Hello,

We are a pet-products brand and have our toys made under contract. We want an automatic cat teaser for people who are out all day: a white dome on the living-room floor, out of which a plush fox tail darts, shakes and hides again. We expect to sell 60,000 a year at about 30 dollars, so it may cost us no more than 8 dollars at the factory gate.

It should take no more floor, tail aside, than 210 x 210 mm, stand no higher than 105 mm and weigh at most 450 g with its cells. It runs at 4.5 V on ordinary AA alkaline cells (IEC LR6, at most 14.5 x 50.5 mm), which the owner changes.

When out, at least 100 mm of the tail should show outside the shell. It must be able to shake there, then disappear wholly inside in under a second. One button does everything. A short press gives ten minutes of play. A long press gives a day with three plays, between which a cat that comes within about a metre wakes the toy.

Cats hold on. The toy has to survive a pull of 30 N on the tail, in any level direction, and being held while it runs, without help from the owner. The button has to stand a push of 50 N. Hair will get everywhere and the fur will mat, and the toy should go on working. No wire may be within reach of a claw or a tooth through the opening.

Tails wear out first. The owner must be able to change one at home without tools.

Please send us a design that is ready to quote.

---

**A tail longer than the room behind it**

The tail settles the layout. It has to show 100 mm outside, cross the shell and still have a root inside, so I make it 160 mm from root to tip and about 33 mm wide. At the tail's height a dome 185 mm wide is only about 158 mm across inside.

The first idea is to pull the tail straight in. At the full 210 mm allowed, the room at that height is about 180 mm. The tail and the block behind it need 160 + 14 = 174 mm, so it just fits. But a straight stroke doesn't shake anything sideways. That takes a second motor with its own gears and driver, and at 8 dollars I want to pay for only one. A rigid tail on a turntable would shake, but it can't turn inside the shell.

So the tail bends. An arm on an upright shaft in the middle carries the tail's root 54 mm from the axis. Short reversals shake the tail in the slot. A long turn draws it in after the arm, round a drum 51.4 mm across and inside a round wall of 71 mm outer radius. The channel between them is about 44 mm wide. At a mean radius of 48 mm, 160 mm of tail covers 160/48 rad = 191 degrees, so about half a turn of the arm hides it. One motor does everything.

The root can't be fixed to the arm, because the tail must leave at 72 degrees to the arm when out and trail behind it when in. It sits in a clamp that swivels inward by 60 degrees between two stops. A torsion spring of 0.6 mm wire holds the clamp on its outer stop with about 10 N mm, so that in a shake the whole tail should swing with the arm. In the long turn the rounded jamb of the inner wall presses on the tail, which turns the clamp inward.

The tail's core is a 4 mm TPU rod. Wound at about 47 mm radius it strains by 2/47 = 4%. A steel wire of the same stiffness would be 0.66 mm thick and stressed to 0.33/47 x 200,000 = 1,400 MPa, and a chewed tail would then hold a needle.

**Torque, and a cat that doesn't let go**

I estimate 0.02 to 0.035 N m to draw the tail in, and up to 0.06 with matted fur. These figures still need testing. A 130-size brushed motor is cheap and strong enough. On 4.5 V it runs at about 9,400 rpm and stalls at about 2.7 mN m. Through 120:1 at 65% that is 2.7 x 120 x 0.65 = 210 N mm, or 0.21 N m, and 78 rpm unloaded. Against 0.06 N m the arm still turns at 78 x (1 - 0.06/0.21) = 56 rpm, or 334 degrees a second. The hiding stroke of 162 degrees takes about half a second; from the shake's far end it is 202.

The motor is 25 mm long, and only 18.5 mm lies between base and deck, so it lies on its flat. Its pinion drives a crown wheel, and three spur stages of module 0.5 follow: 3 x 3.33 x 3 x 4 = 120. Acetal and nylon wheels alternate, so that unlike plastics run together.

If the shaft were fixed to the arm, a sudden 30 N pull across it, which the motor's rotor is too slow to follow through 120:1, would put up to 30 x 54 = 1,620 N mm on the last wheel, or 135 N on a tooth. With a face of 4 mm and a form factor of 0.245 that is 135/(4 x 0.5 x 0.245) = 275 MPa, which breaks nylon. So a clutch sits between shaft and arm. Six ridges on a sprung disc lie in grooves of the arm. The spring presses with 4.8 N, and with 6 N once the ridges have climbed their 1 mm. Bearing 11.5 mm from the axis on flanks 55 degrees off it, they begin to lift at about 0.06 N m and slip at 0.08 greased or 0.14 dry. Dry, the last tooth carries 140/12 = 11.7 N, or 24 MPa, against about 40 for moist nylon. With the cells down to 3.3 V the motor still stalls at about 0.15 N m, so a greased clutch gives way first. Dry, 0.14 is too close to call, so the grease must last.

A pull along the arm doesn't slip the clutch. It acts 15.8 mm above the shaft's shoulder, where the acetal stub is 7 mm across with a 3.1 mm bore: 30 x 15.8/32.3 = 15 MPa, about doubled at the sharp shoulder; acetal yields at about 60. The upper bore of the gear case takes 30 x 31.8/13.4 = 71 N over about 9 x 4 mm, or 2 MPa. Plain moulded bores with grease will do, and no bearings are bought.

**Knowing where the tail is**

Timing the strokes would be free, but the speed falls with the cells and every slip of the clutch shifts the arm. So a 4 mm magnet sits in the arm itself, behind the clutch, and passes about 5 mm above two Hall switches. The edges of the first, at -12 and 20 degrees, reverse the shake. An edge of the second, at 182, ends the hiding stroke, with about 8 degrees of run-on. Nothing touches, and a slip loses nothing.

**Hair, claws and wires**

The deck at 31.5 mm is the slot's floor and separates cat from machinery. Gears, cells, wires and boards lie under it, except the top of the button's board, which rises through a notch outside the inner wall. No wire crosses a moving joint. Where the shaft comes through, a collar on the deck rises 4.2 mm inside a skirt on the arm, which keeps most hair out. The gears have their own closed case. The four leads plug into the main board with 2, 3, 4 and 5 ways, so none fits the wrong socket. Pairs of pegs guide the wires.

Three AA cells lie side by side behind a snap door in the underside. The motion sensor looks out below the slot through a small polyethylene lens. The button is flush with the side and hangs on its own leaf, 0.5 mm clear of a tactile switch.

**Making and building it**

At 60,000 a year moulds pay. Dome, base, deck, inner wall, gear case, arm and clamp are ABS. A thermoformed dome would be cheaper to tool, but it would need trimming at the slot and two holes, and glued-in screw bosses. Moulded, the 2 mm dome has its four bosses, and slides form slot, lens hole and button hole. The battery contacts are stamped brass. The fur is three panels of plush, cut and sewn.

The contacts go into their bay from below, and almost everything else from above: gearbox, boards, deck, then arm, clutch disc, spring and cup, held by one screw. The inner wall is screwed down through the deck. The dome, with lens and button in place, follows, on four screws from below under rubber pads. The tail plugs in through the slot. A latch on its root springs into a notch in the clamp, where a finger should free it but can't reach it yet.

**Check against the brief**

- Floor space: met, 185 x 185 of 210 x 210 mm. Height: met, 92.5 of 105 mm.
- Mass: 390 of 450 g with cells, an estimate; met if weighing bears it out.
- Supply: met, three LR6 cells, 4.5 V; each has 15 x 54 mm, spring included, for 14.5 x 50.5.
- Tail outside the shell: met, about 110 mm, measured along it, at both ends of the shake.
- Shake: not shown. The swivel's spring must be shown to outweigh the tail's inertia, or be stiffer.
- Hidden in under a second: by calculation 0.6 s at most at 4.5 V, but 202/205 = 0.99 s with matted fur at 3.3 V. That leaves no margin: hiding must start at the shake's near end. To be tested with matted fur.
- Wholly inside: to be tested. By the layout the tip ends behind the slot, but near the inner wall's mouth, where a paw may find it.
- Play modes, and waking at a metre: to be tested.
- 30 N on the tail: shaft and gears hold, and the core's neck sees 30/12.6 = 2.4 MPa. The latch, the fur's cuff and seams, the swivel's stops and its screw are to be tested.
- Held while running: greased, the clutch slips below stall torque; to be tested for wear, and dry.
- Hair and matted fur: to be tested.
- 50 N on the button: to be tested. Only the switch ends the stroke, so it takes the whole push. Many such switches bear only about 30 N, so the cap needs its own stop.
- No wire within reach: to be tested with a probe at the deck's sound holes and the button's notch, which may need a cover.
- Tail changed without tools: not met. The latch needs only a finger, but the slot's top is just 59 - 51.7 = 7.3 mm above the clamp's, and even a slim finger is over 10 mm thick. Before release the latch must move to where a finger can reach it; whether one does, and a paw doesn't free it, is to be tested. The model still has the latch where a finger can't reach it.
- Cost: not costed; to be quoted against 8 dollars once latch and button stop are drawn. One brushed motor, moulded bearings and a shaft in one piece with its wheel serve it.

Some weak spots stay open. The dome stands on its bare rim, so on a hard floor it slides at about 0.3 x 3.8 = 1.1 N until the rim gets rubber feet. The slot has no seal, and hair will collect on the deck; the buyer must say who cleans it. Badly matted fur needs as much torque as starts to lift the clutch. On its way out the core buckles at an estimated 0.9 N against up to 0.75 N of drag, which is a thin margin. A slicker channel must cut the drag for both. There is no main switch; the controller only sleeps.

design.py (build123d, millimetres) builds the pieces and their assembly, and ends with product, the parts list, where each made piece names the folder of its shop programs. Its other words: bodies: what moves as one, the first standing still; joins: how the copies of a body hold; joints: a tree, each at 0 in the pose drawn; after: joints that move first; stops: copies that meet at the end of a range; couples: gears, screws, belts and cables; followers: pushed along until they touch; springs: their two ends; cables: drawn only; order: each copy with the way it comes from, and how far; show: about six seconds of the product at work; slings: cloth or cord fast to two bodies; bends: pressed aside as the other moves; limbs: a latch, tab or flap that bends as part of its piece; yearly: how many are made in a year; spec: the ratings, loads, sizes and flows of such a product; drives: what moves each axis; tools: tool points with their payload. Part 1 of 2:

FILE: design.py
"""A dome out of which a fox tail darts, shakes and hides.

The floor is z = 0, the slot faces -x and the button -y. Pieces that stack up the
machine keep their heights above the floor in their own coordinates.
"""
import functools
import math
import random

from build123d import *


def tan(degrees):
    return math.tan(math.radians(degrees))


def polar(radius, degrees):
    return radius * math.cos(math.radians(degrees)), radius * math.sin(math.radians(degrees))


# Mouldings
WALL = 2
THIN = 1.5  # wall of the inner mouldings
DRAFT = 1
FINE_DRAFT = 0.6  # ribs, bores and seats
PLAY = 0.2  # running and locating fits between mouldings, on the diameter
GAP = 0.2  # seams
LEAD = 0.3  # lead-in chamfers

# Thread-forming screws 2.6
SCREW_D, SCREW_L, LONG_SCREW_L, SHORT_SCREW_L = 2.6, 8, 10, 6
SCREW_FLANGE_D = 10  # the short screw's head has its own washer
PILOT_D, CLEAR_D, BOSS_D = 2.15, 2.9, 5.8

# Dome
DOME_HALF, DOME_H = 92.5, 92.5
DOME_FULL, DOME_SINK = 2.25, 4  # power of the profile; its widest line lies below the floor, which drafts the rim
DOME_SQUARE = (0.048, -0.005)  # four- and eight-fold swell of the plan; it fades out toward the top
NOTCH_H, NOTCH_HALF, NOTCH_SLOPE, NOTCH_R = 9.5, 30, 52, 11  # the cut-out at each corner
DECK_Z, SLOT_TOP = 31.5, 59
SLOT_HALF, SLOT_LEAN, SLOT_R = 56.5, 21, 26  # the slot is symmetric
LENS_D, LENS_Z, LENS_WALL = 15.5, 17.3, 0.8
LENSLET, LENSLET_R, LENSLET_H = 4.4, 3, 0.75  # pitch, curve and height; they focus on the sensor, 6 behind
BUTTON_D, BUTTON_Z = 13.5, 29.3
FLANGE_W, LENS_FLANGE, BUTTON_FLANGE = 1.5, 1.2, 2.6  # behind lens and button
KEY_FLAT, KEY_W, KEY_H = 0.85, 1, 2  # a flat on each flange lies against a rib of the dome
SILL_R = 1  # the tail slides over it

# Button: a cap on a leaf spring, before a tactile switch 6 x 6 x 5
CAP_GAP, STEM_D = 0.3, 2.2
STEM_PLAY = 0.5  # more than dome, board and switch stray together; nothing but the switch ends the stroke
LEAF_W, LEAF_T, LEAF_ROOT, LEAF_END = 6, 1, 17, 22
TACT_W, TACT_BODY_H, TACT_H, TACT_BUTTON_D, TACT_TRAVEL = 6, 3.5, 5, 3.5, 0.25
TACT_PITCH, TACT_LEG, TACT_LEG_L, TACT_HOLE = (6.5, 4.5), (0.3, 0.7), 3.5, 1

# Base
BASE_Z = NOTCH_H
FLOOR_Z = BASE_Z + WALL
UNDER_DECK = DECK_Z - THIN
LIP_Z = 14  # top of the lip that fits in the dome
FIELD, FIELD_R = 81, 50  # half width and corner of the flat that carries the posts
LENS_RIB = (88.2, 82.5)  # front and back of the two ribs behind the lens
WELL_AT, WELL_D = 58, 13  # wells of the housing screws
WELLS = [(sx * WELL_AT, sy * WELL_AT) for sx in (-1, 1) for sy in (-1, 1)]
RING_D, RING_H, PAD_D, PAD_T = 17, 1.2, 11, 2  # the ring round each well, and the self-adhesive pad in it, which peels off
DECK_POSTS = [(sx * 38, sy * 66) for sx in (-1, 1) for sy in (-1, 1)]
POST_D, SPIGOT_D, SPIGOT_H = 7, 5.2, 1
WIRE_GUIDES = [((-28, 42), 0), ((-66, -22), 15), ((19, -39), 90)]  # place and turn of each pair of pegs
GUIDE_D, GUIDE_GAP = 3, 6
DECK_PROPS = [(-50, -12), (-50, 22)]  # under the arm's path behind the slot

# Battery bay for three IEC LR6 (AA) cells, and its door
BAY_X, DOOR_W, DOOR_L = 43.5, 49, 59
BAY_W, BAY_L, BAY_Z, BAY_TOP = 45.2, 55.8, 11.2, 26.2
CELL_D, CELL_L, CELL_PITCH = 14.3, 50.3, 15
CELL_Z = BAY_TOP - CELL_D / 2  # the cells are pushed home against the bay's roof
CONTACT_T, CONTACT_W, CONTACT_H, CONTACT_R, CONTACT_Y = 0.4, 11, 13, 0.2, 27.3
CONTACT_BARB, CONTACT_BARB_L = 0.25, 2  # they bite into the sides of the grooves
PIP_D, PIP_H = 3.2, 0.6  # it centres a spring, or meets a plus pole behind the groove's lips, which keep a reversed cell off it
TAG_W, TAG_H, TAG_EYE = 3.2, 3.6, 1.1  # solder tag of the end contacts
GROOVE, GROOVE_LIP = 0.7, 1.2  # where the contacts slide in
CELL_SPRING = dict(wire=0.5, outer=5.5, active_coils=3, free_length=7, fitted_length=2 * CONTACT_Y - PIP_H - CELL_L)
DOOR_TABS, TAB_W, TAB_L, TAB_T, TAB_Z = (-12, 12), 6, 2.2, 1.2, 10.6
LATCH_W, LATCH_T, LATCH_TOP = 16, 1.2, 26
CATCH, CATCH_Y, CATCH_Z = 0.8, 36.3, 15.5  # the barb's bite, and the ledge that it hooks over
BARB_Z = CATCH_Z + 0.1
FINGER_W, FINGER_END = 23, 50.5  # recess for the finger

# Gear train, (10:30) (12:40) (15:45) (12:48) = 1:120
MODULE, PRESSURE, SHIFT, BACKLASH = 0.5, 20, 0.2, 0.08
PINION_TEETH, OUTPUT_TEETH = 10, 48
CROWN_TEETH, SECOND_TEETH, THIRD_TEETH = (30, 12), (40, 15), (45, 12)  # wheel, pinion
THIRD_Y = MODULE * (OUTPUT_TEETH + THIRD_TEETH[1]) / 2
SECOND_Y = THIRD_Y + MODULE * (THIRD_TEETH[0] + SECOND_TEETH[1]) / 2
CROWN_Y = SECOND_Y + MODULE * (SECOND_TEETH[0] + CROWN_TEETH[1]) / 2
GEAR_PINS = [(0, THIRD_Y), (0, SECOND_Y), (0, CROWN_Y)]
PIN_D, PIN_L, PIN_Z = 2, 16, 12.4
PIN_SEAT, PIN_PLAY, END_PLAY = 2.05, 0.15, 0.3  # each pin is shut in between a blind seat in either half of the case
HUB_D, HUB_Z = 4.4, (15.4, 25.2)
CROWN_Z, CROWN_RING, CROWN_TOOTH = 16, (7, 8.1), 0.6  # its rim runs beside the second wheel's pinion
SECOND_Z, THIRD_Z, OUTPUT_Z = (19.2, 21.7), (15.8, 18.8), (20.5, 24.5)  # underside and top of each wheel
SECOND_WEB, THIRD_WEB = SECOND_Z[1] - 1, THIRD_Z[0] + 1.2  # the sunk face of each web
PINION_L, PINION_GAP = 5.5, 3
PINION_BORE, PINION_FLAT = 1.96, 0.88  # the shaft crushes three flats in the bore, this far from the axis

# Motor, size 130
MOTOR_D, MOTOR_FLATS, MOTOR_L, MOTOR_CAP = 20.1, 15.1, 25, 5
MOTOR_BOSS, MOTOR_BOSS_H, BRUSH_BOSS, BRUSH_BOSS_H = 6.1, 1.6, 10, 2.3  # at the shaft's end, and on the brush cap
MOTOR_SHAFT, MOTOR_SHAFT_L = 2, 9
MOTOR_TAG_X, MOTOR_TAG_L = 6.6, 3
MOTOR_Y = CROWN_Y + 14
MOTOR_Z = FLOOR_Z + THIN + MOTOR_FLATS / 2

# Gear case, split on the motor's axis
CASE_R, CASE_TOP = 14.7, 2 * MOTOR_Z - FLOOR_Z
CASE_SCREWS = [((0, -17.6), 270), ((-14.9, 66), 180), ((14.9, 66), 0)]  # place, and the way that its ear points
CASE_MOUNTS = [((-18.6, 18), 180), ((18.6, 42), 0)]
CASE_PEGS, PEG_D = [(-7, -7), (8, 51)], 3
EAR_T, CASE_SPIGOT_D = 2.5, 4.2
CRUSH_X, CRUSH_W, CRUSH_H = 4, 0.6, 0.2  # ribs on which the motor's flats lie

# Output shaft and slip clutch
FOOT_D, JOURNAL_D, STUB_D, SQUARE, SHAFT_HOLLOW = 6, 9, 7, 4.85, 3.2
SHOULDER_Z, SQUARE_Z, SHAFT_TOP = 30.2, 46.5, 53
DISC_D, DISC_T, CLUTCH_HUB_D, DISC_TOP = 23.4, 2.2, 10.2, 45
DOGS, DOG_R, DOG_W, DOG_TOP = 4, (10, 13.4), 3, 47.5  # the disc slides on these, far from the axis, where they rub little
CUP_D, CUP_Z = 27.4, 42
DETENTS, DETENT_R = 6, (8, 11.5)
# Pressed with 4.8 to 6 N, the ridges bear at their outer ends; they lift at 0.06 and slip at 0.08 N m greased (0.15), at 0.14 dry (0.3)
DETENT_H, DETENT_FLANK, DETENT_LAND = 1, 55, 0.6
CLUTCH_SPRING = dict(wire=0.9, outer=12.5, active_coils=3, free_length=14.3, fitted_length=10.4)

# Arm
ARM_R, ARM_AT, ARM_W = 54, 210, 14
ARM_Z, ARM_TOP = 38, 40.4
SLEEVE_D, SKIRT_Z = 10.6, 33
DRUM_D, DRUM_TOP = 51.4, 60  # the tail winds round it
SKID_Z, SKID_ARC = 32.5, (75, 285)  # a wall round the swivel's spring; under a paw it comes down on the deck

# Index: a magnet in the arm passes over two Hall switches, 5 below it. Each is on for about 16 degrees either way
MAGNET_D, MAGNET_H, MAGNET_R, MAGNET_AT, MAGNET_Z = 4, 2, 17, 250, 39
TAIL_OUT, TAIL_IN = 4, 198  # the arm's turn in the middle of each switch
INDEX_Z, INDEX_SIZE, INDEX_TONGUE_W, INDEX_HOLE = 31.6, (19, 39), 13, 12.4
INDEX_POSTS = [(sx * 5.5, sy * 10.5) for sx in (1, -1) for sy in (-1, 1)]  # the first two have pegs
INDEX_PADS = [(17.3, (1.5 - k) * 2.5) for k in range(4)]

# The deck's collar and the guide hood
COLLAR_D, COLLAR_HOLE, COLLAR_TOP = 47, 17, 37.2
HOOD_R, HOOD_TOP, HOOD_LEAN, HOOD_FILLET = 71, 68, 3, 17
HOOD_MOUTH, MOUTH_TOP, JAMB_R = (133, 218), 60, 0.9  # the angles of its jambs; the tail is drawn in along the second
LUG_T = 3

# Tail clamp: a block on the arm's end, into which the tail plugs
TAIL_HEADING, CLAMP_W, CLAMP_FRONT, CLAMP_TOP = 138, 21, 10, 51.7
CLAMP_BACK, POCKET_W, POCKET_H = -14, 17.6, 8.5
NOTCH_X = (-9.5, -2.6)  # the plug's latch springs up here, where a finger frees it

# Swivel: a spring holds the clamp on its outer stop, and lets it turn inward as the tail is drawn in
SWIVEL = 60
PIVOT_D, PIVOT_BOSS_D, PIVOT_Z = 5.4, 8, 35.1
PAWL_R, PAWL_ARC, PAWL_Z = (6, 8.2), (165, 195), 36.4  # it runs in a slot of the arm, whose ends are the stops
ANCHOR_ARC, ANCHOR_Z = (246, 258), 33.5  # the spring's other leg bears here; the rib reaches down past the screw's washer
COIL_WIRE, COIL_R, COIL_PITCH, COIL_TURNS = 0.6, 4.9, 0.65, 3
COIL_BEND, COIL_LEG, COIL_PRELOAD = 1.2, 8.5, 45  # it gives 10 to 23 N mm

# Tail, measured from the swivel
# The core is TPU of Shore 55 D (150 MPa) and runs to the tip. Free, it buckles at 0.9 N; pushed out between drum and hood, the tail drags with 0.15 to 0.75
CORE_D, CORE_Z, BALL_D = 4, 46, 6
CORE_KNEE, CORE_BEND, CORE_DROOP, CORE_RUN = 64, 30, 18.5, 90  # level to the knee, then downward
PLUG_W, PLUG_H, PLUG_COLLAR, BARB_T = 5, 7.8, 1.4, 1.8
CUFF_SEAT = [(0.8, 3), (1.7, 3), (2.7, 2), (7.1, 2), (8.1, 3), (8.9, 3), (9.9, 2)]  # x and radius: two beads, between which a cable tie draws the fur's cuff down
TIE_X, TIE_W, TIE_T, TIE_HEAD = 4.9, 2.5, 1, (5, 4.7, 3.6)
ROOT_WAD_X, TAIL_WAD_RUN = 14, 5  # where the two lengths of filling begin
ROOT_WAD, TAIL_WAD = (41, (5, 19), (8, 22)), (82, (20, 25), (8, 24))  # length; taper and diameter at each end
FUR = 0.8
FUR_SHOULDER, FUR_SEAM, FUR_END = 10.3, 122, 160
FUR_KNEE = 54  # the level and the drooping length are cut apart and sewn together here, under the pile
GATHER_L, FUR_LAP, END_ROUND = 5, 6, 11
TAIL_ROWS = [  # x, bottom, top, half width
    (10, 32.5, 56.5, 13), (24, 32, 57, 13), (36, 32, 58, 13.5), (48, 32.5, 61.5, 14.5), (60, 30.5, 62.5, 15),
    (72, 24, 61.5, 16), (84, 20, 59, 16.5), (96, 17.5, 55, 16.5), (108, 14.5, 51, 16), (122, 11, 46, 15.5),
    (138, 6, 36, 14.5), (148, 4, 30, 13), (160, 3, 25, 12)]
LOCK_L, LOCK_H, LOCKS_ROUND, LOCK_ROWS = 32, 2.6, 18, 11
RING_POINTS, RING_STEP = 72, 2

# Boards and what they carry
PCB, BOARD_CORNER_R = 1.6, 1
BOARD_AT, BOARD_Z, BOARD_SIZE = (-22, -42), 18, (56, 36)
BOARD_SCREWS, BOARD_PEGS, BOARD_PEG_D, BOARD_POST_D = [(-24, -14), (24, 14)], [(-24, 14), (24, -14)], 2, 3.6
BEEPER_AT, SOUND_HOLE, SOUND_PITCH = (11, -10), 1.8, 3.6
SOCKET_PITCH, SOCKET_BACK, SOCKET_MOUTH, SOCKET_H, PLUG_END = 2, 1.35, 6.25, 4.85, 8.25  # JST PH, side entry
# Ways, place on the board, and way of the mouth. No two have the same number of ways; the button's lead shares the sensor's plug
SOCKETS = {"cells": (2, (21.75, 3), 0), "motor": (3, (-12, 11.75), 90), "index": (4, (-1, 11.75), 90), "sensor": (5, (-21.75, -2), 180)}
CARD_W, CARD_Z = 24, (FLOOR_Z, UNDER_DECK - GAP)  # the two small boards stand in slots, under the deck
TONGUE_W, TONGUE_H = 17, 4.5
SENSOR_BACK, BUTTON_BACK = 78.9, 74.4
SENSOR_PADS, BUTTON_PADS = [(-4, 8.5), (0, 8.5), (4, 8.5)], [(-4.5, -8), (-8, -8)]
PIR_D, PIR_H, PIR_LEADS = 8.2, 4.5, [(-2.54, 0), (0, -2.54), (2.54, 0)]  # TO-5
WIRE_D, WIRE_HOLE = 1, 0.8  # 26 AWG

ON_BASE = (Align.CENTER, Align.CENTER, Align.MIN)
CUT = Mode.SUBTRACT


# ---------------------------------------------------------------- features

def placed(place, points):
    return [tuple((place * Pos(*at)).position)[:2] for at in points]


def post(d, z0, z1, at=((0, 0),), mode=Mode.ADD, draft=DRAFT):
    """A round boss or hole, d across at z0, that narrows by its draft toward z1."""
    high = abs(z1 - z0)
    with Locations(*[Location((x, y, z0), (0 if z1 > z0 else 180, 0, 0)) for x, y in at]):
        if draft:
            Cone(d / 2, d / 2 - high * tan(draft), high, align=ON_BASE, mode=mode)
        else:
            Cylinder(d / 2, high, align=ON_BASE, mode=mode)


def peg(d, z0, z1, at=((0, 0),), draft=0):
    """A peg with a lead-in at its end z1."""
    neck = z1 - math.copysign(LEAD, z1 - z0)
    post(d, z0, neck, at, draft=draft)
    post(d - 2 * abs(neck - z0) * tan(draft), neck, z1, at, draft=45)


def bore(d, z0, z1, at=((0, 0),), draft=0):
    """A hole with a lead-in at its mouth z0."""
    post(d, z0, z1, at, CUT, draft)
    post(d + 2 * LEAD, z0, z0 + math.copysign(LEAD + 0.1, z1 - z0), at, CUT, 45)


def pilot(z0, z1, at=((0, 0),)):
    """The hole in which a screw forms its thread."""
    bore(PILOT_D, z0, z1, at, FINE_DRAFT)


def rise(outline, z0, z1, mode=Mode.ADD, draft=DRAFT):
    """A plan outline, true to size at z0, drawn up or down to z1 with draft."""
    for face in outline.faces():
        face = face.moved(Location((0, 0, z0)))
        extrude(face if (face.normal_at().Z > 0) == (z1 > z0) else -face, abs(z1 - z0), taper=draft, mode=mode)


def plan(x0, x1, y0, y1, radius=0):
    """A rectangle between these sides."""
    with BuildSketch() as outline:
        with Locations(((x0 + x1) / 2, (y0 + y1) / 2)):
            Rectangle(abs(x1 - x0), abs(y1 - y0))
        if radius:
            fillet(outline.vertices(), radius)
    return outline.sketch


def ears(places, width, reach):
    """Round-ended ears about screw holes, each running back by reach to its wall."""
    with BuildSketch() as outline:
        with Locations(*[Location(at, turn) for at, turn in places]):
            Circle(width / 2)
            Rectangle(reach, width, align=(Align.MAX, Align.CENTER))
    return outline.sketch


def sector(r0, r1, start, end):
    """A piece of a ring between two angles."""
    with BuildSketch() as outline:
        Polygon((0, 0), *[polar(2 * r1, angle) for angle in (start, (start + end) / 2, end)], align=None)
        Circle(r1, mode=Mode.INTERSECT)
        Circle(r0, mode=CUT)
    return outline.sketch


def gear(teeth, tooth_at, shift=0):
    """An involute outline with one tooth at the angle tooth_at."""
    pitch = MODULE * teeth / 2
    base = pitch * math.cos(math.radians(PRESSURE))
    root, tip = pitch + (shift - 1.25) * MODULE, pitch + (shift + 1) * MODULE
    thick = MODULE * (math.pi / 2 + 2 * shift * tan(PRESSURE)) - BACKLASH / 2

    def involute(r):
        angle = math.acos(min(base / r, 1))
        return math.tan(angle) - angle

    def flank(r, at, side):
        return polar(r, at + side * math.degrees(thick / 2 / pitch + involute(pitch) - involute(r)))

    low, step = max(base, root), 360 / teeth
    with BuildSketch() as outline:
        with BuildLine():
            for at in (tooth_at + k * step for k in range(teeth)):
                for side in (-1, 1):
                    ThreePointArc(*[flank(r, at, side) for r in (low, (low + tip) / 2, tip)])
                    if low > root:
                        Line(flank(root, at, side), flank(low, at, side))
                Line(flank(tip, at, -1), flank(tip, at, 1))
                Line(flank(root, at, 1), flank(root, at + step, -1))
        make_face()
    return outline.sketch


def wheel_teeth(teeth):
    """A wheel turns a tooth toward the motor."""
    return gear(teeth, 90, -SHIFT)


def pinion_teeth(teeth):
    """A pinion turns a gap toward the output."""
    return gear(teeth, 270 + 180 / teeth, SHIFT)


def ridges(count, radii, z, high, land, flank, first=0, mode=Mode.ADD):
    """Radial ridges of trapezoid section on the face at z; a negative height points them down."""
    foot = land / 2 + abs(high) * tan(flank)
    with BuildSketch(*[Plane.YZ.rotated((0, 0, first + k * 360 / count)).offset(radii[0]) for k in range(count)]) as section:
        corners = [(-foot, z), (foot, z), (land / 2, z + high), (-land / 2, z + high)]
        Polygon(*(corners if high > 0 else corners[::-1]), align=None)
    extrude(section.sketch, radii[1] - radii[0], mode=mode)


# ---------------------------------------------------------------- the dome's skin

def dome_half(z, inset=0):
    """Half the dome's width across its sides at height z, inset below its skin."""
    def full(h):
        return math.sqrt(1 - ((h + DOME_SINK) / (DOME_H - inset + DOME_SINK)) ** DOME_FULL)
    return (DOME_HALF - inset) * full(z) / full(0)


def dome_lean(z):
    return math.degrees(math.atan(dome_half(z - 0.5) - dome_half(z + 0.5)))


def dome_point(z, inset, angle):
    """The dome's plan is a square with bulging sides that becomes a circle at the top."""
    swell = sum(k * (1 - math.cos(math.radians(4 * n * angle))) for n, k in enumerate(DOME_SQUARE, 1))
    return polar(dome_half(z, inset) * (1 + swell * (1 - z / DOME_H)), angle)


def dome_section(z, inset=0):
    points = [Vector(*dome_point(z, inset, angle), z) for angle in range(45, 405, 9)]
    return Face(Wire([Edge.make_spline(points, periodic=True, parameters=list(range(len(points) + 1)))]))


def dome_plan(z, inset):
    """The same outline in arcs, for what fits inside the dome."""
    with BuildSketch(Plane.XY.offset(z)) as outline:
        with BuildLine():
            for middle in range(0, 360, 15):
                ThreePointArc(*[dome_point(z, inset, middle + aside) for aside in (-7.5, 0, 7.5)])
        make_face()
    return outline.sketch


@functools.cache
def dome_body(inset=0):
    with BuildPart() as body:
        loft([dome_section((DOME_H - inset) * math.sin(math.radians(angle)), inset) for angle in range(-2, 89, 6)])
    return body.part


def front_plane(out):
    """Behind the lens: z points out of the dome and y up."""
    return Plane((-out, 0, LENS_Z), (0, -1, 0), (-1, 0, 0))


def side_plane(out):
    """Behind the button: z points out of the dome and y up."""
    return Plane((0, -out, BUTTON_Z), (1, 0, 0), (0, -1, 0))


LENS_PLANE, BUTTON_PLANE = front_plane(dome_half(LENS_Z)), side_plane(dome_half(BUTTON_Z))
LENS_FACE, BUTTON_FACE = Plane.XY.rotated((-dome_lean(LENS_Z), 0, 0)), Plane.XY.rotated((-dome_lean(BUTTON_Z), 0, 0))
LENS_BACK, CAP_BACK = LENS_FACE.offset(-WALL - LENS_FLANGE), BUTTON_FACE.offset(-WALL - BUTTON_FLANGE)


def corner_cut_outs():
    run = NOTCH_H / 2 / tan(NOTCH_SLOPE)
    side = [(2 * NOTCH_HALF, -DOME_SINK), (2 * NOTCH_HALF, 0), (NOTCH_HALF + run, 0), (NOTCH_HALF - run, NOTCH_H)]
    with BuildPart() as cut:
        with BuildSketch(*[Plane.XZ.rotated((0, 0, turn)).offset(DOME_HALF - 25) for turn in (45, 135, 225, 315)]) as profile:
            Polygon(*side, *[(-u, z) for u, z in side[::-1]], align=None)
            fillet([v for v in profile.vertices() if abs(v.X) < 1.5 * NOTCH_HALF], NOTCH_R)
        extrude(amount=40)
    return cut.part


def slot_cut(reach=50):
    """The tail slot, widening outward."""
    with BuildPart() as cut:
        for x in (60, 60 + reach):
            draft = (x - 80) * tan(DRAFT)
            with BuildSketch(Plane.YZ.offset(-x)) as profile:
                with Locations((0, DECK_Z - draft)):
                    Trapezoid(2 * (SLOT_HALF + 1.5 * draft), SLOT_TOP - DECK_Z + 2 * draft, 90 - SLOT_LEAN, align=(Align.CENTER, Align.MIN))
                fillet(profile.vertices().group_by(Axis.Y)[-1], SLOT_R + draft)
        loft()
    return cut.part


def port_cut(plane, d, reach=20):
    """The hole for the lens or the button."""
    with BuildPart() as cut:
        with Locations(plane.offset(-6)):
            Cylinder(d / 2, reach, align=ON_BASE)
    return cut.part


def dome_bosses():
    """Four screw bosses, each tied to the wall by a rib, and the ribs that clock lens and button cap."""
    reach = WELL_AT * math.sqrt(2)
    with BuildPart() as bosses:
        post(2 * SCREW_D + GAP, DECK_Z, SLOT_TOP, WELLS, draft=-FINE_DRAFT)
        for turn in (45, 135, 225, 315):
            rise(plan(reach, reach + 12, -0.8, 0.8).rotate(Axis.Z, turn), SLOT_TOP, DECK_Z + 1, draft=FINE_DRAFT)
        pilot(DECK_Z, DECK_Z + 16.5, WELLS)
        for d, z, turn in ((LENS_D, LENS_Z, 180), (BUTTON_D, BUTTON_Z, 270)):
            flat, foot = d / 2 + KEY_FLAT + PLAY, z - d / 4
            rise(plan(dome_half(foot, WALL) - KEY_H, DOME_HALF, -flat - KEY_W, -flat).rotate(Axis.Z, turn), foot, z + d, draft=-FINE_DRAFT)
    return bosses.part


# ---------------------------------------------------------------- housing

def make_dome():
    with BuildPart() as dome:
        add(dome_body())
        add(dome_body(WALL) - dome_bosses(), mode=CUT)
        split(bisect_by=Plane.XY.offset(0))
        add(corner_cut_outs(), mode=CUT)
        add(slot_cut(), mode=CUT)
        sill = dome.edges(Select.LAST).filter_by_position(Axis.Z, DECK_Z - 1, DECK_Z + 1)
        fillet(sill.sort_by(Axis.X)[0], SILL_R)
        add(port_cut(LENS_PLANE, LENS_D), mode=CUT)
        add(port_cut(BUTTON_PLANE, BUTTON_D), mode=CUT)
    return dome.part


def flange_plan(d):
    with BuildSketch() as outline:
        Circle(d / 2 + FLANGE_W)
        add(plan(-d, -d / 2 - KEY_FLAT, -d, d), mode=CUT)
    return outline.sketch


def make_lens():
    """Seven lenslets in a cup that is pressed into the dome from behind; once the dome is on, its flange and the base's ribs trap it."""
    face = LENS_FACE.offset(-0.8)
    with BuildPart() as lenslets:
        with Locations(face.offset(LENSLET_H - LENSLET_R)), Locations((0, 0), *[polar(LENSLET, 60 * k) for k in range(6)]):
            Sphere(LENSLET_R, arc_size1=math.degrees(math.asin(1 - LENSLET_H / LENSLET_R)) - 2, align=None)
    with BuildPart() as cup:
        post(LENS_D + 0.08, -6, 2, draft=0)
        split(bisect_by=face, keep=Keep.BOTTOM)
        chamfer(cup.faces().sort_by(Axis.Z)[-1].edges(), LEAD)
    with BuildPart() as lens:
        rise(flange_plan(LENS_D), -6, 2, draft=0)
        add(LENS_PLANE.location.inverse() * dome_body(WALL), mode=Mode.INTERSECT)
        add(cup.part)
        split(bisect_by=LENS_BACK, keep=Keep.TOP)
        with BuildSketch(face.offset(-LENS_WALL)):
            Circle(LENS_D / 2 - WALL / 2 - GAP)
        extrude(amount=3, dir=(0, 0, -1), mode=CUT)
        add(lenslets.part)
    return lens.part


def make_button_cap():
    """Flush with the dome, to which the pad at the end of its leaf is cemented. Its stem stands before the switch."""
    with BuildPart() as leaf:
        rise(plan(0, LEAF_END, -LEAF_W / 2, LEAF_W / 2), -8, 3, draft=0)
        split(bisect_by=CAP_BACK.offset(LEAF_T), keep=Keep.BOTTOM)
    with BuildPart() as cap:
        rise(flange_plan(BUTTON_D), -8, 3, draft=0)
        rise(plan(LEAF_ROOT, LEAF_END, -LEAF_W / 2, LEAF_W / 2), -8, 3, draft=0)
        add(leaf.part)
        add(BUTTON_PLANE.location.inverse() * dome_body(WALL), mode=Mode.INTERSECT)
        post(BUTTON_D - 2 * CAP_GAP, -8, 3, draft=0)
        add(BUTTON_PLANE.location.inverse() * dome_body(), mode=Mode.INTERSECT)
        split(bisect_by=CAP_BACK, keep=Keep.TOP)
        with BuildSketch(BUTTON_FACE.offset(-WALL + GAP)):
            Circle(BUTTON_D / 2 - WALL)
        extrude(amount=4, dir=(0, 0, -1), mode=CUT)
        peg(STEM_D, -1, BUTTON_BACK + PCB + TACT_H + STEM_PLAY - dome_half(BUTTON_Z), draft=DRAFT)
    return cap.part


def on_board(places):
    return [(BOARD_AT[0] + x, BOARD_AT[1] + y) for x, y in places]


def bay_plan(width, y0, y1, x=0, radius=0):
    return plan(BAY_X + x - width / 2, BAY_X + x + width / 2, y0, y1, radius)


def finger_plan(width, back):
    """Round at its outer end, and square at the back, where it meets the bay's end wall."""
    middle = FINGER_END - FINGER_W / 2
    with BuildSketch() as outline:
        with Locations((BAY_X, middle)):
            Circle(width / 2)
        add(bay_plan(width, back, middle))
        add(bay_plan(width, 0, back), mode=CUT)
    return outline.sketch


def tab_pockets():
    """Open from above, over the ledges on which the door's tabs lie."""
    with BuildPart() as pockets:
        for x in DOOR_TABS:
            rise(bay_plan(TAB_W + 0.6, -DOOR_L / 2 - TAB_L - 0.8, -DOOR_L / 2, x), TAB_Z - 0.1, BAY_Z + THIN, draft=0)
    return pockets.part


def base_rim():
    """The plate's border, with a lip that fits inside the dome."""
    with BuildPart() as rim:
        loft([dome_plan(z, WALL + GAP) for z in (BASE_Z, LIP_Z)], ruled=True)
        loft([dome_plan(FLOOR_Z, 2 * WALL + GAP), dome_plan(LIP_Z + 1, WALL + THIN - 0.1)], ruled=True, mode=CUT)
        rise(plan(-FIELD, FIELD, -FIELD, FIELD, FIELD_R), BASE_Z, FLOOR_Z, CUT, 0)
        rise(plan(-100, -LENS_RIB[0], -10.5, 10.5), BASE_Z, FLOOR_Z, CUT, 0)  # room for the lens
        rise(plan(-100, -FIELD, -10.5, 10.5), LIP_Z + 1, FLOOR_Z, CUT)
    return rim.part


def lens_ribs():
    """They lean as the lens's flange does."""
    with BuildPart() as ribs:
        for y in (-LENS_D / 2, LENS_D / 2):
            rise(plan(0.1 - LENS_RIB[0], -LENS_RIB[1], y - 0.8, y + 0.8), FLOOR_Z, LENS_Z + 3.5, draft=FINE_DRAFT)
        split(bisect_by=Plane(LENS_PLANE.location * LENS_BACK.offset(-GAP).location), keep=Keep.BOTTOM)
    return ribs.part


def make_base():
    end, roof = DOOR_L / 2, BAY_TOP + THIN
    with BuildPart() as base:
        rise(plan(-FIELD, FIELD, -FIELD, FIELD, FIELD_R), BASE_Z, FLOOR_Z, draft=0)

        # Screw wells with seats for the pads
        post(WELL_D, FLOOR_Z, UNDER_DECK, WELLS)
        post(RING_D, BASE_Z, BASE_Z - RING_H, WELLS, draft=20)
        post(WELL_D - 3.6, BASE_Z, UNDER_DECK - WALL, WELLS, CUT)
        bore(PAD_D, BASE_Z - RING_H, BASE_Z - RING_H + PAD_T, WELLS)
        post(CLEAR_D, UNDER_DECK - WALL, UNDER_DECK, WELLS, CUT, 0)

        # Battery bay, door seat and finger recess
        rise(bay_plan(DOOR_W + 2 * THIN, -end - THIN, end + THIN, radius=2), FLOOR_Z, BAY_Z + THIN)
        rise(bay_plan(DOOR_W, -end, end, radius=2), FLOOR_Z, roof, draft=FINE_DRAFT)
        rise(finger_plan(FINGER_W + 2 * WALL, end - THIN), FLOOR_Z, CATCH_Z, draft=10)
        rise(bay_plan(DOOR_W, -end, end, radius=1), BASE_Z, BAY_Z, CUT, 0)
        rise(finger_plan(FINGER_W, end - 2 * GAP), BASE_Z, CATCH_Z - 1.8, CUT, 10)
        rise(bay_plan(LATCH_W + 1, end, CATCH_Y), BASE_Z, CATCH_Z - 1.8, CUT, 0)
        rise(bay_plan(LATCH_W + 1, end, CATCH_Y), CATCH_Z - 1.8, CATCH_Z, CUT, 0)
        face = BAY_L / 2 - GROOVE - 0.9
        rise(bay_plan(BAY_W, -face, face), BAY_Z, BAY_TOP, CUT, FINE_DRAFT)
        for x in (-CELL_PITCH / 2, CELL_PITCH / 2):  # ribs between the cells
            rise(bay_plan(1.2, -18, 18, x), BAY_TOP, CELL_Z + 2.5, draft=FINE_DRAFT)
        for side in (-1, 1):  # grooves for the contacts
            for x, width in ((-CELL_PITCH, CONTACT_W), (CELL_PITCH / 2, CONTACT_W + CELL_PITCH)):
                rise(bay_plan(width + 0.2, side * (CONTACT_Y - 0.25), side * (BAY_L / 2 + 0.05), side * x), BAY_Z, BAY_TOP, CUT, FINE_DRAFT)
                rise(bay_plan(width - 2 * GROOVE_LIP, side * (face - 1), side * (CONTACT_Y + GAP), side * x), BAY_Z, BAY_TOP, CUT, FINE_DRAFT)
            rise(bay_plan(TAG_W + 0.6, side * (CONTACT_Y - 0.6), side * (CONTACT_Y + CONTACT_T), -side * CELL_PITCH), BAY_TOP, roof, CUT, 0)
        add(tab_pockets(), mode=CUT)
        for x in DOOR_TABS:
            rise(bay_plan(TAB_W + 0.6, -end, -face + 0.5, x), BAY_Z, BAY_Z + 0.9, CUT, 0)

        # Posts for deck and hood, gear case and main board
        post(POST_D, UNDER_DECK, FLOOR_Z, DECK_POSTS, draft=-FINE_DRAFT)
        peg(SPIGOT_D, UNDER_DECK, DECK_Z + SPIGOT_H, DECK_POSTS)
        pilot(DECK_Z + SPIGOT_H, FLOOR_Z + 0.5, DECK_POSTS)
        for top, places in ((MOTOR_Z - EAR_T, [at for at, _ in CASE_MOUNTS]), (BOARD_Z, on_board(BOARD_SCREWS))):
            post(BOSS_D, top, FLOOR_Z, places, draft=-DRAFT)
            pilot(top, FLOOR_Z - 0.5, places)
        peg(PEG_D, FLOOR_Z, FLOOR_Z + THIN - GAP, CASE_PEGS)
        post(BOARD_POST_D, BOARD_Z, FLOOR_Z, on_board(BOARD_PEGS), draft=-DRAFT)
        peg(BOARD_PEG_D, BOARD_Z, BOARD_Z + PCB + 0.8, on_board(BOARD_PEGS))

        # Slotted and buttressed posts for the two small boards, ribs behind the lens, and pegs that guide the wires and carry the deck
        for back, turn in ((SENSOR_BACK, 180), (BUTTON_BACK, 270)):
            for side in (-1, 1):
                edge = side * CARD_W / 2
                for outline in (plan(back - 1.7, back + PCB + 1.9, edge - side * 1.5, edge + side * 2), plan(back - 5, back, edge + side * 0.2, edge + side * 1.7)):
                    rise(outline.rotate(Axis.Z, turn), FLOOR_Z, UNDER_DECK, draft=FINE_DRAFT)
                rise(plan(back - 0.2, back + PCB + 0.4, edge - side * 2, edge + side * 0.35).rotate(Axis.Z, turn), UNDER_DECK, FLOOR_Z, CUT, FINE_DRAFT)
        add(lens_ribs())
        for (x, y), turn in WIRE_GUIDES:
            dx, dy = polar((GUIDE_GAP + GUIDE_D) / 2, turn)
            peg(GUIDE_D, FLOOR_Z, UNDER_DECK, [(x - dx, y - dy), (x + dx, y + dy)], FINE_DRAFT)
        post(GUIDE_D, FLOOR_Z, UNDER_DECK, DECK_PROPS, draft=FINE_DRAFT)
        add(base_rim())
    return base.part


def latch_body():
    with BuildPart() as body:
        rise(plan(-LATCH_W / 2, LATCH_W / 2, 0, FINGER_END), BASE_Z, LATCH_TOP + 5)
    return body.part


def door_tabs():
    with BuildSketch() as tabs:
        for x in DOOR_TABS:
            add(plan(x - TAB_W / 2, x + TAB_W / 2, GAP - DOOR_L / 2 - TAB_L, GAP - DOOR_L / 2 + 1.4))
    return tabs.sketch


def make_battery_door():
    """Two tabs hook in at one end; at the other a folded latch snaps over the finger recess."""
    end, top = DOOR_L / 2 - GAP, BASE_Z + THIN
    rising, falling, barb = DOOR_L / 2 + 0.6, CATCH_Y - 0.4, BARB_Z
    bend = (rising + 0.3, LATCH_TOP), (rising + 0.3 + 3 * LATCH_T, LATCH_TOP)
    with BuildPart() as door:
        with BuildSketch(Plane.YZ):
            with BuildLine():
                Polyline(bend[0], (rising, top), (end, top), (end, BASE_Z), (rising + LATCH_T, BASE_Z), (bend[0][0] + LATCH_T, LATCH_TOP))
                RadiusArc((bend[0][0] + LATCH_T, LATCH_TOP), (bend[1][0] - LATCH_T, LATCH_TOP), LATCH_T / 2 + 0.01)
                Polyline((bend[1][0] - LATCH_T, LATCH_TOP), (falling - LATCH_T - 0.15, barb + 1.8), (falling - LATCH_T, BASE_Z + LEAD), (falling - 0.1, BASE_Z + LEAD),
                         (falling, barb), (CATCH_Y + CATCH, barb), (CATCH_Y + CATCH, barb + 0.5), (falling - 0.4, barb + 3), bend[1])
                RadiusArc(bend[0], bend[1], 1.5 * LATCH_T + 0.01)
            make_face()
        extrude(amount=LATCH_W / 2, both=True)
        add(latch_body(), mode=Mode.INTERSECT)
        rise(plan(-DOOR_W / 2 + GAP, DOOR_W / 2 - GAP, -end, end, 1), BASE_Z, top, draft=0)
        rise(door_tabs(), TAB_Z, TAB_Z + TAB_T, draft=0)
    return door.part


def make_screw_pad():
    with BuildPart() as pad:
        post(PAD_D, 0, PAD_T, draft=0)
    return pad.part


def make_deck():
    """The floor of the slot and of the den. Its collar runs inside the arm's skirt, keeps fur out and holds the index board on its pegs."""
    grille = [(0, 0)] + [polar(n * SOUND_PITCH, 60 * k / n) for n in (1, 2) for k in range(6 * n)]
    beeper = on_board(placed(Location(BEEPER_AT), grille))
    with BuildPart() as deck:
        extrude(dome_plan(DECK_Z, WALL + GAP), THIN, dir=(0, 0, -1))
        post(COLLAR_D, DECK_Z, COLLAR_TOP)
        fillet(deck.faces().sort_by(Axis.Z)[-1].edges(), 1)
        post(COLLAR_D - 2 * THIN, UNDER_DECK, COLLAR_TOP - THIN, mode=CUT)
        post(COLLAR_HOLE + 2 * THIN, COLLAR_TOP - THIN, INDEX_Z + PCB + GAP)
        bore(COLLAR_HOLE, COLLAR_TOP, INDEX_Z + PCB + GAP, draft=FINE_DRAFT)
        post(SOUND_HOLE, UNDER_DECK, DECK_Z, beeper, CUT, 0)
        post(CLEAR_D, UNDER_DECK, DECK_Z, WELLS, CUT, 0)
        bore(SPIGOT_D + 2 * PLAY, UNDER_DECK, DECK_Z, DECK_POSTS)
        rise(plan(-TONGUE_W / 2 - 1, TONGUE_W / 2 + 1, -100, -BUTTON_BACK + 2.5, 1.5), UNDER_DECK, DECK_Z, CUT, 0)  # room for the button
        rise(plan(0, LEAF_END + 1.5, -100, -BUTTON_BACK - PCB - TACT_BODY_H, 1.5), UNDER_DECK, DECK_Z, CUT, 0)  # and for its leaf
    return deck.part


def hood_body(inset=0):
    with BuildPart() as body:
        post(2 * (HOOD_R - inset), DECK_Z, HOOD_TOP - inset, draft=HOOD_LEAN)
        fillet(body.faces().sort_by(Axis.Z)[-1].edges(), HOOD_FILLET - inset)
    return body.part


def hood_mouth():
    """Its jambs are square to the wall."""
    with BuildSketch() as outline:
        Polygon((0, 0), *[polar(2 * HOOD_R, angle) for angle in HOOD_MOUTH], align=None)
    with BuildPart() as mouth:
        rise(outline.sketch, DECK_Z, MOUTH_TOP, draft=DRAFT)
    return mouth.part


def make_guide_hood():
    """The round wall that keeps the tail off the dome's bosses, and the den's roof."""
    lugs = [(at, math.degrees(math.atan2(at[1], at[0]))) for at in DECK_POSTS]
    with BuildPart() as hood:
        add(hood_body())
        rise(ears(lugs, 8, 7), DECK_Z, DECK_Z + LUG_T)
        add(hood_body(THIN), mode=CUT)
        add(hood_mouth(), mode=CUT)
        jambs = [face for face in hood.faces(Select.LAST).filter_by(GeomType.PLANE) if abs(face.normal_at().Z) < 0.5]
        fillet([edge for face in jambs for edge in face.edges() if edge.length > 2 * THIN and hood_body(THIN).distance_to(edge @ 0.5) < GAP], JAMB_R)
        bore(SPIGOT_D + 2 * PLAY, DECK_Z, DECK_Z + SPIGOT_H + GAP, DECK_POSTS)
        post(CLEAR_D, DECK_Z, DECK_Z + LUG_T, DECK_POSTS, CUT, 0)
    return hood.part


# ---------------------------------------------------------------- battery contacts

def contact_corners(width, tag=False):
    """The cells' axis is at y = 0, and the edge that lies on the bay's roof at +y."""
    top = BAY_TOP - CELL_Z
    side = [(width / 2 + CONTACT_BARB, top - CONTACT_H), (width / 2, top - CONTACT_H + CONTACT_BARB_L), (width / 2, top)]
    side += [(TAG_W / 2, top), (TAG_W / 2, top + TAG_H)] * tag
    return side + [(-x, y) for x, y in side[::-1]]


END_CORNERS, BRIDGE_CORNERS = contact_corners(CONTACT_W, tag=True), contact_corners(CONTACT_W + CELL_PITCH)
END_PIPS, BRIDGE_PIPS = [(0, 0)], [(-CELL_PITCH / 2, 0), (CELL_PITCH / 2, 0)]
EYE_AT = (0, BAY_TOP - CELL_Z + TAG_H - TAG_W / 2)


def plate(corners, radius, thick, holes=()):
    with BuildPart() as flat:
        with BuildSketch() as outline:
            Polygon(*corners, align=None)
            fillet(outline.vertices(), radius)
        extrude(amount=thick)
        for d, places in holes:
            post(d, 0, thick, places, CUT, 0)
    return flat.part


def embossed(flat, pips):
    with BuildPart() as contact:
        add(flat)
        post(PIP_D + 2 * PIP_H, CONTACT_T, CONTACT_T + PIP_H, pips, draft=45)
        post(PIP_D + 2 * PIP_H, 0, PIP_H, pips, CUT, 45)
    return contact.part


def make_end_contact():
    return embossed(plate(END_CORNERS, CONTACT_R, CONTACT_T, [(TAG_EYE, [EYE_AT])]), END_PIPS)


def make_bridge_contact():
    return embossed(plate(BRIDGE_CORNERS, CONTACT_R, CONTACT_T), BRIDGE_PIPS)


def coil_spring(wire, outer, fitted_length, **_):
    with BuildPart() as spring:
        post(outer, 0, fitted_length, draft=0)
        post(outer - 2 * wire, 0, fitted_length, mode=CUT, draft=0)
    return spring.part


def make_cell_spring():
    return coil_spring(**CELL_SPRING)


# ---------------------------------------------------------------- gearbox

def case_plan(inset=0):
    """Round the wheels, and narrower round the motor."""
    with BuildSketch() as outline:
        Circle(CASE_R - inset)
        add(plan(-CASE_R + inset, CASE_R - inset, 0, MOTOR_Y - inset))
        if not inset:
            add(plan(-MOTOR_D / 2 - THIN - GAP, MOTOR_D / 2 + THIN + GAP, 0, MOTOR_Y + MOTOR_L + END_PLAY + THIN))
        fillet([v for v in outline.vertices() if v.Y > MOTOR_Y - 2 and (v.Y > MOTOR_Y + 1 or abs(v.X) > CASE_R - 2)], 2 - inset)
    return outline.sketch


def case_body(outside):
    with BuildPart() as body:
        rise(case_plan(), MOTOR_Z, outside)
    return body.part


def case_half(outside):
    """What both halves share: the shell from the split to outside, and the motor's cradle, with a seat for each of its bosses."""
    inward = math.copysign(1, MOTOR_Z - outside)
    inside, half, back = outside + inward * THIN, MOTOR_D / 2 + GAP, MOTOR_Y + MOTOR_L + END_PLAY
    with BuildPart() as case:
        add(case_body(outside))
        rise(case_plan(THIN), MOTOR_Z, inside, CUT)
        rise(plan(-half, half, MOTOR_Y - 0.1, back), MOTOR_Z, inside - inward * CRUSH_H, CUT, FINE_DRAFT)
        for x in (-CRUSH_X, CRUSH_X):
            rise(plan(x - CRUSH_W / 2, x + CRUSH_W / 2, MOTOR_Y + 2, back - MOTOR_CAP - 2), inside - inward * CRUSH_H, inside + inward * 0.03, draft=30)
        for d, y in ((MOTOR_BOSS + 0.1, MOTOR_Y), (BRUSH_BOSS + PLAY, back)):
            with Locations((0, y, MOTOR_Z)):
                Cylinder(d / 2, 4 * THIN, rotation=(90, 0, 0), mode=CUT)
        with Locations((0, back, MOTOR_Z)):
            Box(2 * MOTOR_TAG_X + 2, 4 * THIN, 3, mode=CUT)  # the motor's terminals
    return case.part


def make_lower_case():
    floor, screws = FLOOR_Z + THIN, [at for at, _ in CASE_SCREWS]
    with BuildPart() as case:
        add(case_half(FLOOR_Z))
        rise(ears(CASE_SCREWS, BOSS_D, 4), MOTOR_Z, floor)
        peg(CASE_SPIGOT_D, MOTOR_Z, MOTOR_Z + SPIGOT_H, screws)
        pilot(MOTOR_Z + SPIGOT_H, floor + 1.2, screws)
        rise(ears(CASE_MOUNTS, POST_D, 4.8), MOTOR_Z, MOTOR_Z - EAR_T)
        post(CLEAR_D, MOTOR_Z, MOTOR_Z - EAR_T, [at for at, _ in CASE_MOUNTS], CUT, 0)
        bore(PEG_D + PLAY, FLOOR_Z, floor, CASE_PEGS)
        post(PIN_D + 3, floor, HUB_Z[0], GEAR_PINS)
        bore(PIN_SEAT, HUB_Z[0], PIN_Z, GEAR_PINS)
        post(FOOT_D + 3.4, floor, HUB_Z[0])
        bore(FOOT_D + PLAY, HUB_Z[0], floor)
    return case.part


INDEX = Location((0, 0, INDEX_Z), ARM_AT + MAGNET_AT + (TAIL_OUT + TAIL_IN) / 2)  # the board's x lies midway between its switches


def make_upper_case():
    roof, screws, seat = CASE_TOP - THIN, [at for at, _ in CASE_SCREWS], HUB_Z[1] + END_PLAY
    with BuildPart() as case:
        add(case_half(CASE_TOP))
        rise(ears(CASE_SCREWS, BOSS_D + 1, 4), MOTOR_Z, MOTOR_Z + EAR_T)
        bore(CASE_SPIGOT_D + PLAY, MOTOR_Z, MOTOR_Z + SPIGOT_H + GAP, screws)
        post(CLEAR_D, MOTOR_Z, MOTOR_Z + EAR_T, screws, CUT, 0)
        post(PIN_D + 3, roof, seat, GEAR_PINS)
        bore(PIN_SEAT, seat, PIN_Z + PIN_L + END_PLAY, GEAR_PINS)
        post(JOURNAL_D + 3.4, roof, seat)
        bore(JOURNAL_D + PLAY + 0.05, seat, CASE_TOP, draft=FINE_DRAFT)
        post(BOARD_POST_D, CASE_TOP, INDEX_Z, placed(INDEX, INDEX_POSTS))
        peg(BOARD_PEG_D, INDEX_Z, INDEX_Z + PCB + 0.8, placed(INDEX, INDEX_POSTS[:2]))
    return case.part


def make_pinion():
    with BuildPart() as pinion:
        rise(gear(PINION_TEETH, 270, SHIFT), 0, PINION_L, draft=0)
        with BuildSketch():
            Circle(PINION_BORE / 2)
            RegularPolygon(PINION_FLAT, 3, major_radius=False, mode=Mode.INTERSECT)
        extrude(amount=PINION_L, mode=CUT)
        post(PINION_BORE + 2 * LEAD, 0, LEAD + GAP, mode=CUT, draft=45)
    return pinion.part


def make_crown_wheel():
    """Face teeth under the motor's pinion, and its own pinion in the middle."""
    pitch = MOTOR_Z - MODULE * (PINION_TEETH / 2 + SHIFT)
    root, pinion_top = pitch - 1.25 * MODULE, SECOND_Z[1] + 0.5
    with BuildPart() as wheel:
        post(2 * CROWN_RING[1] + 0.1, CROWN_Z, root, draft=0)
        ridges(CROWN_TEETH[0], CROWN_RING, root, 2.15 * MODULE, CROWN_TOOTH - 1.8 * MODULE * tan(PRESSURE), PRESSURE, 90 + 180 / CROWN_TEETH[0])
        rise(pinion_teeth(CROWN_TEETH[1]), root, pinion_top, draft=0)
        post(HUB_D, CROWN_Z, HUB_Z[0], draft=0)
        post(HUB_D, pinion_top, HUB_Z[1])
        bore(PIN_D + PIN_PLAY, *HUB_Z)
    return wheel.part


def make_second_wheel():
    with BuildPart() as wheel:
        rise(wheel_teeth(SECOND_TEETH[0]), *SECOND_Z, draft=0)
        post(MODULE * SECOND_TEETH[0] - 4.5, SECOND_Z[1], SECOND_WEB, mode=CUT, draft=5)
        rise(pinion_teeth(SECOND_TEETH[1]), HUB_Z[0], SECOND_Z[0], draft=0)
        post(HUB_D + 0.6, SECOND_Z[0], HUB_Z[1])
        bore(PIN_D + PIN_PLAY, *HUB_Z)
    return wheel.part


def make_third_wheel():
    with BuildPart() as wheel:
        rise(wheel_teeth(THIRD_TEETH[0]), *THIRD_Z, draft=0)
        post(MODULE * THIRD_TEETH[0] - 4.5, THIRD_Z[0], THIRD_WEB, mode=CUT, draft=5)
        rise(pinion_teeth(THIRD_TEETH[1]), THIRD_Z[1], HUB_Z[1], draft=0)
        post(HUB_D + 0.6, THIRD_Z[1], HUB_Z[0])
        bore(PIN_D + PIN_PLAY, *HUB_Z)
    return wheel.part


def square_plan(play=0):
    half = (SQUARE + play) / 2
    return plan(-half, half, -half, half, 0.5)


def make_output_wheel():
    """One piece with its shaft: two journals in the case, a stub for the arm and the clutch disc, and a square for the clutch cup."""
    foot = FLOOR_Z + THIN
    with BuildPart() as wheel:
        rise(wheel_teeth(OUTPUT_TEETH), *OUTPUT_Z, draft=0)
        post(MODULE * OUTPUT_TEETH - 4.5, OUTPUT_Z[0], OUTPUT_Z[0] + 1.8, mode=CUT, draft=5)
        peg(FOOT_D + 0.18, OUTPUT_Z[1], foot, draft=FINE_DRAFT)
        post(JOURNAL_D + 2.5, OUTPUT_Z[1], HUB_Z[1])
        peg(JOURNAL_D + 0.05, HUB_Z[1], SHOULDER_Z, draft=FINE_DRAFT)
        post(STUB_D, SHOULDER_Z, SQUARE_Z, draft=FINE_DRAFT)
        rise(square_plan(), SQUARE_Z, SHAFT_TOP, draft=FINE_DRAFT)
        post(SHAFT_HOLLOW + 0.3, foot, ARM_Z, mode=CUT, draft=FINE_DRAFT)
        pilot(SHAFT_TOP, ARM_TOP + 1)
    return wheel.part


# ---------------------------------------------------------------- arm and clutch

CLAMP_ON_ARM = Location((ARM_R, 0, 0), TAIL_HEADING - ARM_AT)


def clamp_plan():
    """The outline that the clamp's floor shares with the arm's end."""
    with BuildSketch() as outline:
        Circle(CLAMP_W / 2)
        add(plan(CLAMP_FRONT, CLAMP_W, -CLAMP_W, CLAMP_W), mode=CUT)
        add(plan(0, CLAMP_FRONT, -CLAMP_W / 2, CLAMP_W / 2))
        fillet(outline.vertices().group_by(Axis.X)[-1], 1)
    return outline.sketch

def make_arm():
    """A drum round the clutch, with a skirt below it and a seat for the magnet; a ribbed lever; and the swivel's bearing, stops and guard."""
    end, rim = [(ARM_R, 0)], CLAMP_W / 2
    with BuildPart() as arm:
        with BuildSketch() as lever:
            Circle(DRUM_D / 2)
            add(plan(0, ARM_R, -ARM_W / 2, ARM_W / 2))
            add(CLAMP_ON_ARM * clamp_plan())
            fillet([v for v in lever.vertices() if abs(abs(v.Y) - ARM_W / 2) < 0.01], 4)
        rise(lever.sketch, ARM_Z, ARM_TOP, draft=0)
        post(DRUM_D, ARM_Z, SKIRT_Z)
        rise(plan(DRUM_D / 2 - 1, ARM_R - rim + 1, -0.8, 0.8), ARM_Z, SKIRT_Z)
        post(DRUM_D - 2.6, SKIRT_Z, ARM_Z, mode=CUT)
        post(DRUM_D, ARM_TOP, DRUM_TOP)
        post(DRUM_D - 2 * THIN, DRUM_TOP, ARM_TOP, mode=CUT, draft=FINE_DRAFT)
        post(SLEEVE_D, ARM_Z, SHOULDER_Z, draft=FINE_DRAFT)
        bore(STUB_D + PLAY, SHOULDER_Z, ARM_TOP, draft=FINE_DRAFT)
        ridges(DETENTS, (DETENT_R[0] - LEAD, DETENT_R[1] + LEAD), ARM_TOP, -DETENT_H - 0.1, DETENT_LAND - 0.2 * tan(DETENT_FLANK), DETENT_FLANK, mode=CUT)
        bore(MAGNET_D + 0.1, ARM_TOP, MAGNET_Z, [polar(MAGNET_R, MAGNET_AT)])

        post(PIVOT_BOSS_D, ARM_Z, PIVOT_Z, end)
        bore(PIVOT_D + PLAY, ARM_TOP, PIVOT_Z, end, FINE_DRAFT)
        rise(CLAMP_ON_ARM * sector(rim - THIN, rim - 0.1, *SKID_ARC), ARM_Z, SKID_Z)
        rise(CLAMP_ON_ARM * sector(PAWL_R[0], rim - 1, *ANCHOR_ARC), ARM_Z, ANCHOR_Z, draft=FINE_DRAFT)
        rise(CLAMP_ON_ARM * sector(PAWL_R[0] - LEAD, PAWL_R[1] + LEAD, PAWL_ARC[0] - SWIVEL, PAWL_ARC[1]), ARM_TOP, ARM_Z, CUT, 0)
    return arm.part


def dogs_plan(radii, width):
    with BuildSketch() as outline:
        with PolarLocations(sum(radii) / 2, DOGS):
            Rectangle(radii[1] - radii[0], width)
    return outline.sketch


def make_clutch_disc():
    """Its ridges climb out of the arm's grooves when the tail is held, and its dogs slide up the slots of the cup."""
    with BuildPart() as disc:
        post(DISC_D, ARM_TOP, ARM_TOP + DISC_T, draft=0)
        rise(dogs_plan(DOG_R, DOG_W), ARM_TOP, DOG_TOP, draft=FINE_DRAFT)
        chamfer(disc.edges().group_by(Axis.Z)[-1], 0.6)
        post(CLUTCH_HUB_D, ARM_TOP + DISC_T, DISC_TOP)
        ridges(DETENTS, DETENT_R, ARM_TOP, -DETENT_H, DETENT_LAND, DETENT_FLANK, ARM_AT)
        bore(STUB_D + 0.05, ARM_TOP, DISC_TOP, draft=FINE_DRAFT)
    return disc.part


def cup_body():
    with BuildPart() as body:
        post(CUP_D, CUP_Z, SHAFT_TOP + WALL)
    return body.part


def make_clutch_cup():
    """It is screwed onto the shaft's square, which finds its socket before the spring is touched."""
    mouth = SQUARE_Z + 0.5
    with BuildPart() as cup:
        add(cup_body())
        post(CUP_D - 2 * THIN, CUP_Z, SHAFT_TOP, mode=CUT)
        rise(dogs_plan((DOG_R[0], CUP_D), DOG_W + LEAD), CUP_Z, DOG_TOP + 2 * DETENT_H, CUT, FINE_DRAFT)
        post(CLUTCH_HUB_D, SHAFT_TOP, mouth, draft=10)
        rise(square_plan(0.1), mouth, SHAFT_TOP, CUT, FINE_DRAFT)
        rise(square_plan(0.1 + 2 * LEAD), mouth, mouth + LEAD + 0.1, CUT, 45)
        post(CLEAR_D, SHAFT_TOP, SHAFT_TOP + WALL, mode=CUT, draft=0)
    return cup.part


def make_clutch_spring():
    return coil_spring(**CLUTCH_SPRING)


# ---------------------------------------------------------------- swivel

POCKET_TOP = CORE_Z + POCKET_H / 2


def clamp_pocket(reach=0):
    """Wide for the fur's cuff and its tie, then narrow for the plug."""
    with BuildPart() as pocket:
        for width, back in ((POCKET_W, 0), (PLUG_W + 0.7, CLAMP_BACK + THIN)):
            with BuildSketch(Plane.YZ.offset(CLAMP_FRONT)) as mouth:
                with Locations((0, CORE_Z)):
                    Rectangle(width, POCKET_H)
            extrude(mouth.sketch, back - CLAMP_FRONT, taper=FINE_DRAFT)
            if reach:
                extrude(mouth.sketch, reach)
    return pocket.part


def make_tail_clamp():
    """A block with a pocket for the tail, on a pivot. The pawl under its floor meets the stops and takes the spring's leg."""
    floor, side = ARM_TOP + GAP, PLUG_W / 2 + WALL
    with BuildPart() as clamp:
        rise(clamp_plan(), floor, floor + 1.2)
        rise(plan(-THIN - 0.1, CLAMP_FRONT, -CLAMP_W / 2, CLAMP_W / 2, 1) + plan(CLAMP_BACK, 0, -side, side, 1), floor, CLAMP_TOP)
        add(clamp_pocket(), mode=CUT)
        rise(plan(*NOTCH_X, -CLAMP_W, CLAMP_W), CLAMP_TOP, POCKET_TOP - 1, CUT, FINE_DRAFT)
        post(PIVOT_BOSS_D, floor, ARM_TOP, draft=0)
        peg(PIVOT_D, ARM_TOP, PIVOT_Z - PLAY, draft=FINE_DRAFT)
        pilot(PIVOT_Z - PLAY, CORE_Z)
        rise(sector(*PAWL_R, *PAWL_ARC), floor, PAWL_Z, draft=FINE_DRAFT)
    return clamp.part


COIL_ASIDE = math.degrees(math.asin(COIL_WIRE / 2 / PAWL_R[0]))  # the wire lies beside the face that it presses
COIL_LEGS = ANCHOR_ARC[1] + COIL_ASIDE, PAWL_ARC[0] - COIL_ASIDE  # lower and upper; the wire rises clockwise
COIL_RUN_IN = math.degrees(math.asin(COIL_BEND / (COIL_R + COIL_BEND)))
COIL_KNEE = polar(COIL_R + COIL_BEND, COIL_RUN_IN)[0]  # where a leg's straight ends
COIL_SWEEP = 360 * COIL_TURNS + COIL_LEGS[0] - COIL_LEGS[1] - 2 * COIL_RUN_IN
COIL_Z = PIVOT_Z + COIL_WIRE / 2, PIVOT_Z + COIL_WIRE / 2 + COIL_PITCH * COIL_SWEEP / 360
COIL_TIPS = [(*polar(COIL_LEG, at), z) for at, z in zip(COIL_LEGS, COIL_Z)]


def make_swivel_spring():
    """A torsion spring with two radial legs; the swivel winds it tighter."""
    with BuildPart() as spring:
        post(2 * COIL_R + COIL_WIRE + 0.02, COIL_Z[0] - COIL_WIRE / 2 - 0.01, COIL_Z[1] + COIL_WIRE / 2 + 0.01, draft=0)
        for at, z, side in zip(COIL_LEGS, COIL_Z, (-1, 1)):
            with BuildLine(Plane.XY.offset(z)) as leg:
                straight = Line(polar(COIL_LEG, at), polar(COIL_KNEE, at))
                JernArc(straight @ 1, straight % 1, COIL_BEND, -side * (90 - COIL_RUN_IN))
            with BuildSketch(Plane(leg.line @ 0, z_dir=leg.line % 0)) as section:
                Circle(COIL_WIRE / 2)
            sweep(section.sketch, leg.line)
        post(2 * COIL_R - COIL_WIRE - 0.02, PIVOT_Z - 1, ARM_Z, mode=CUT, draft=0)
    return spring.part


# ---------------------------------------------------------------- tail

def on_core(run):
    """The place on the core's drooping length that lies so far beyond its knee, with z along it."""
    along, down = polar(1, CORE_DROOP)
    return Plane((CORE_KNEE + run * along, 0, CORE_Z - run * down), (0, 1, 0), (along, 0, -down))


def plug_profile():
    """A nose and a collar that fill the pocket, and between them a latch that a pull on the tail props against the clamp's roof."""
    half, nose, root, tip = PLUG_H / 2, CLAMP_BACK + THIN + PLAY, NOTCH_X[0], NOTCH_X[1] - GAP
    barb = POCKET_H / 2 - (CLAMP_FRONT - tip) * tan(FINE_DRAFT) + CATCH
    with BuildSketch() as outline:
        Polygon((0, half), (-PLUG_COLLAR, half), (-PLUG_COLLAR, 0.5), (root, 0.5), (root, half - BARB_T), (tip, barb - BARB_T), (tip, barb), (root, half),
                (nose + 1, half), (nose, half - 1), (nose, 1 - half), (nose + 1, -half), (0, -half), align=None)
        fillet([v for v in outline.vertices() if v.Y < half - 1 and v.X < 0 and v.Y > 0 and (abs(v.X - root) < 0.01 or v.Y < 1)], 0.6)
    return outline.sketch
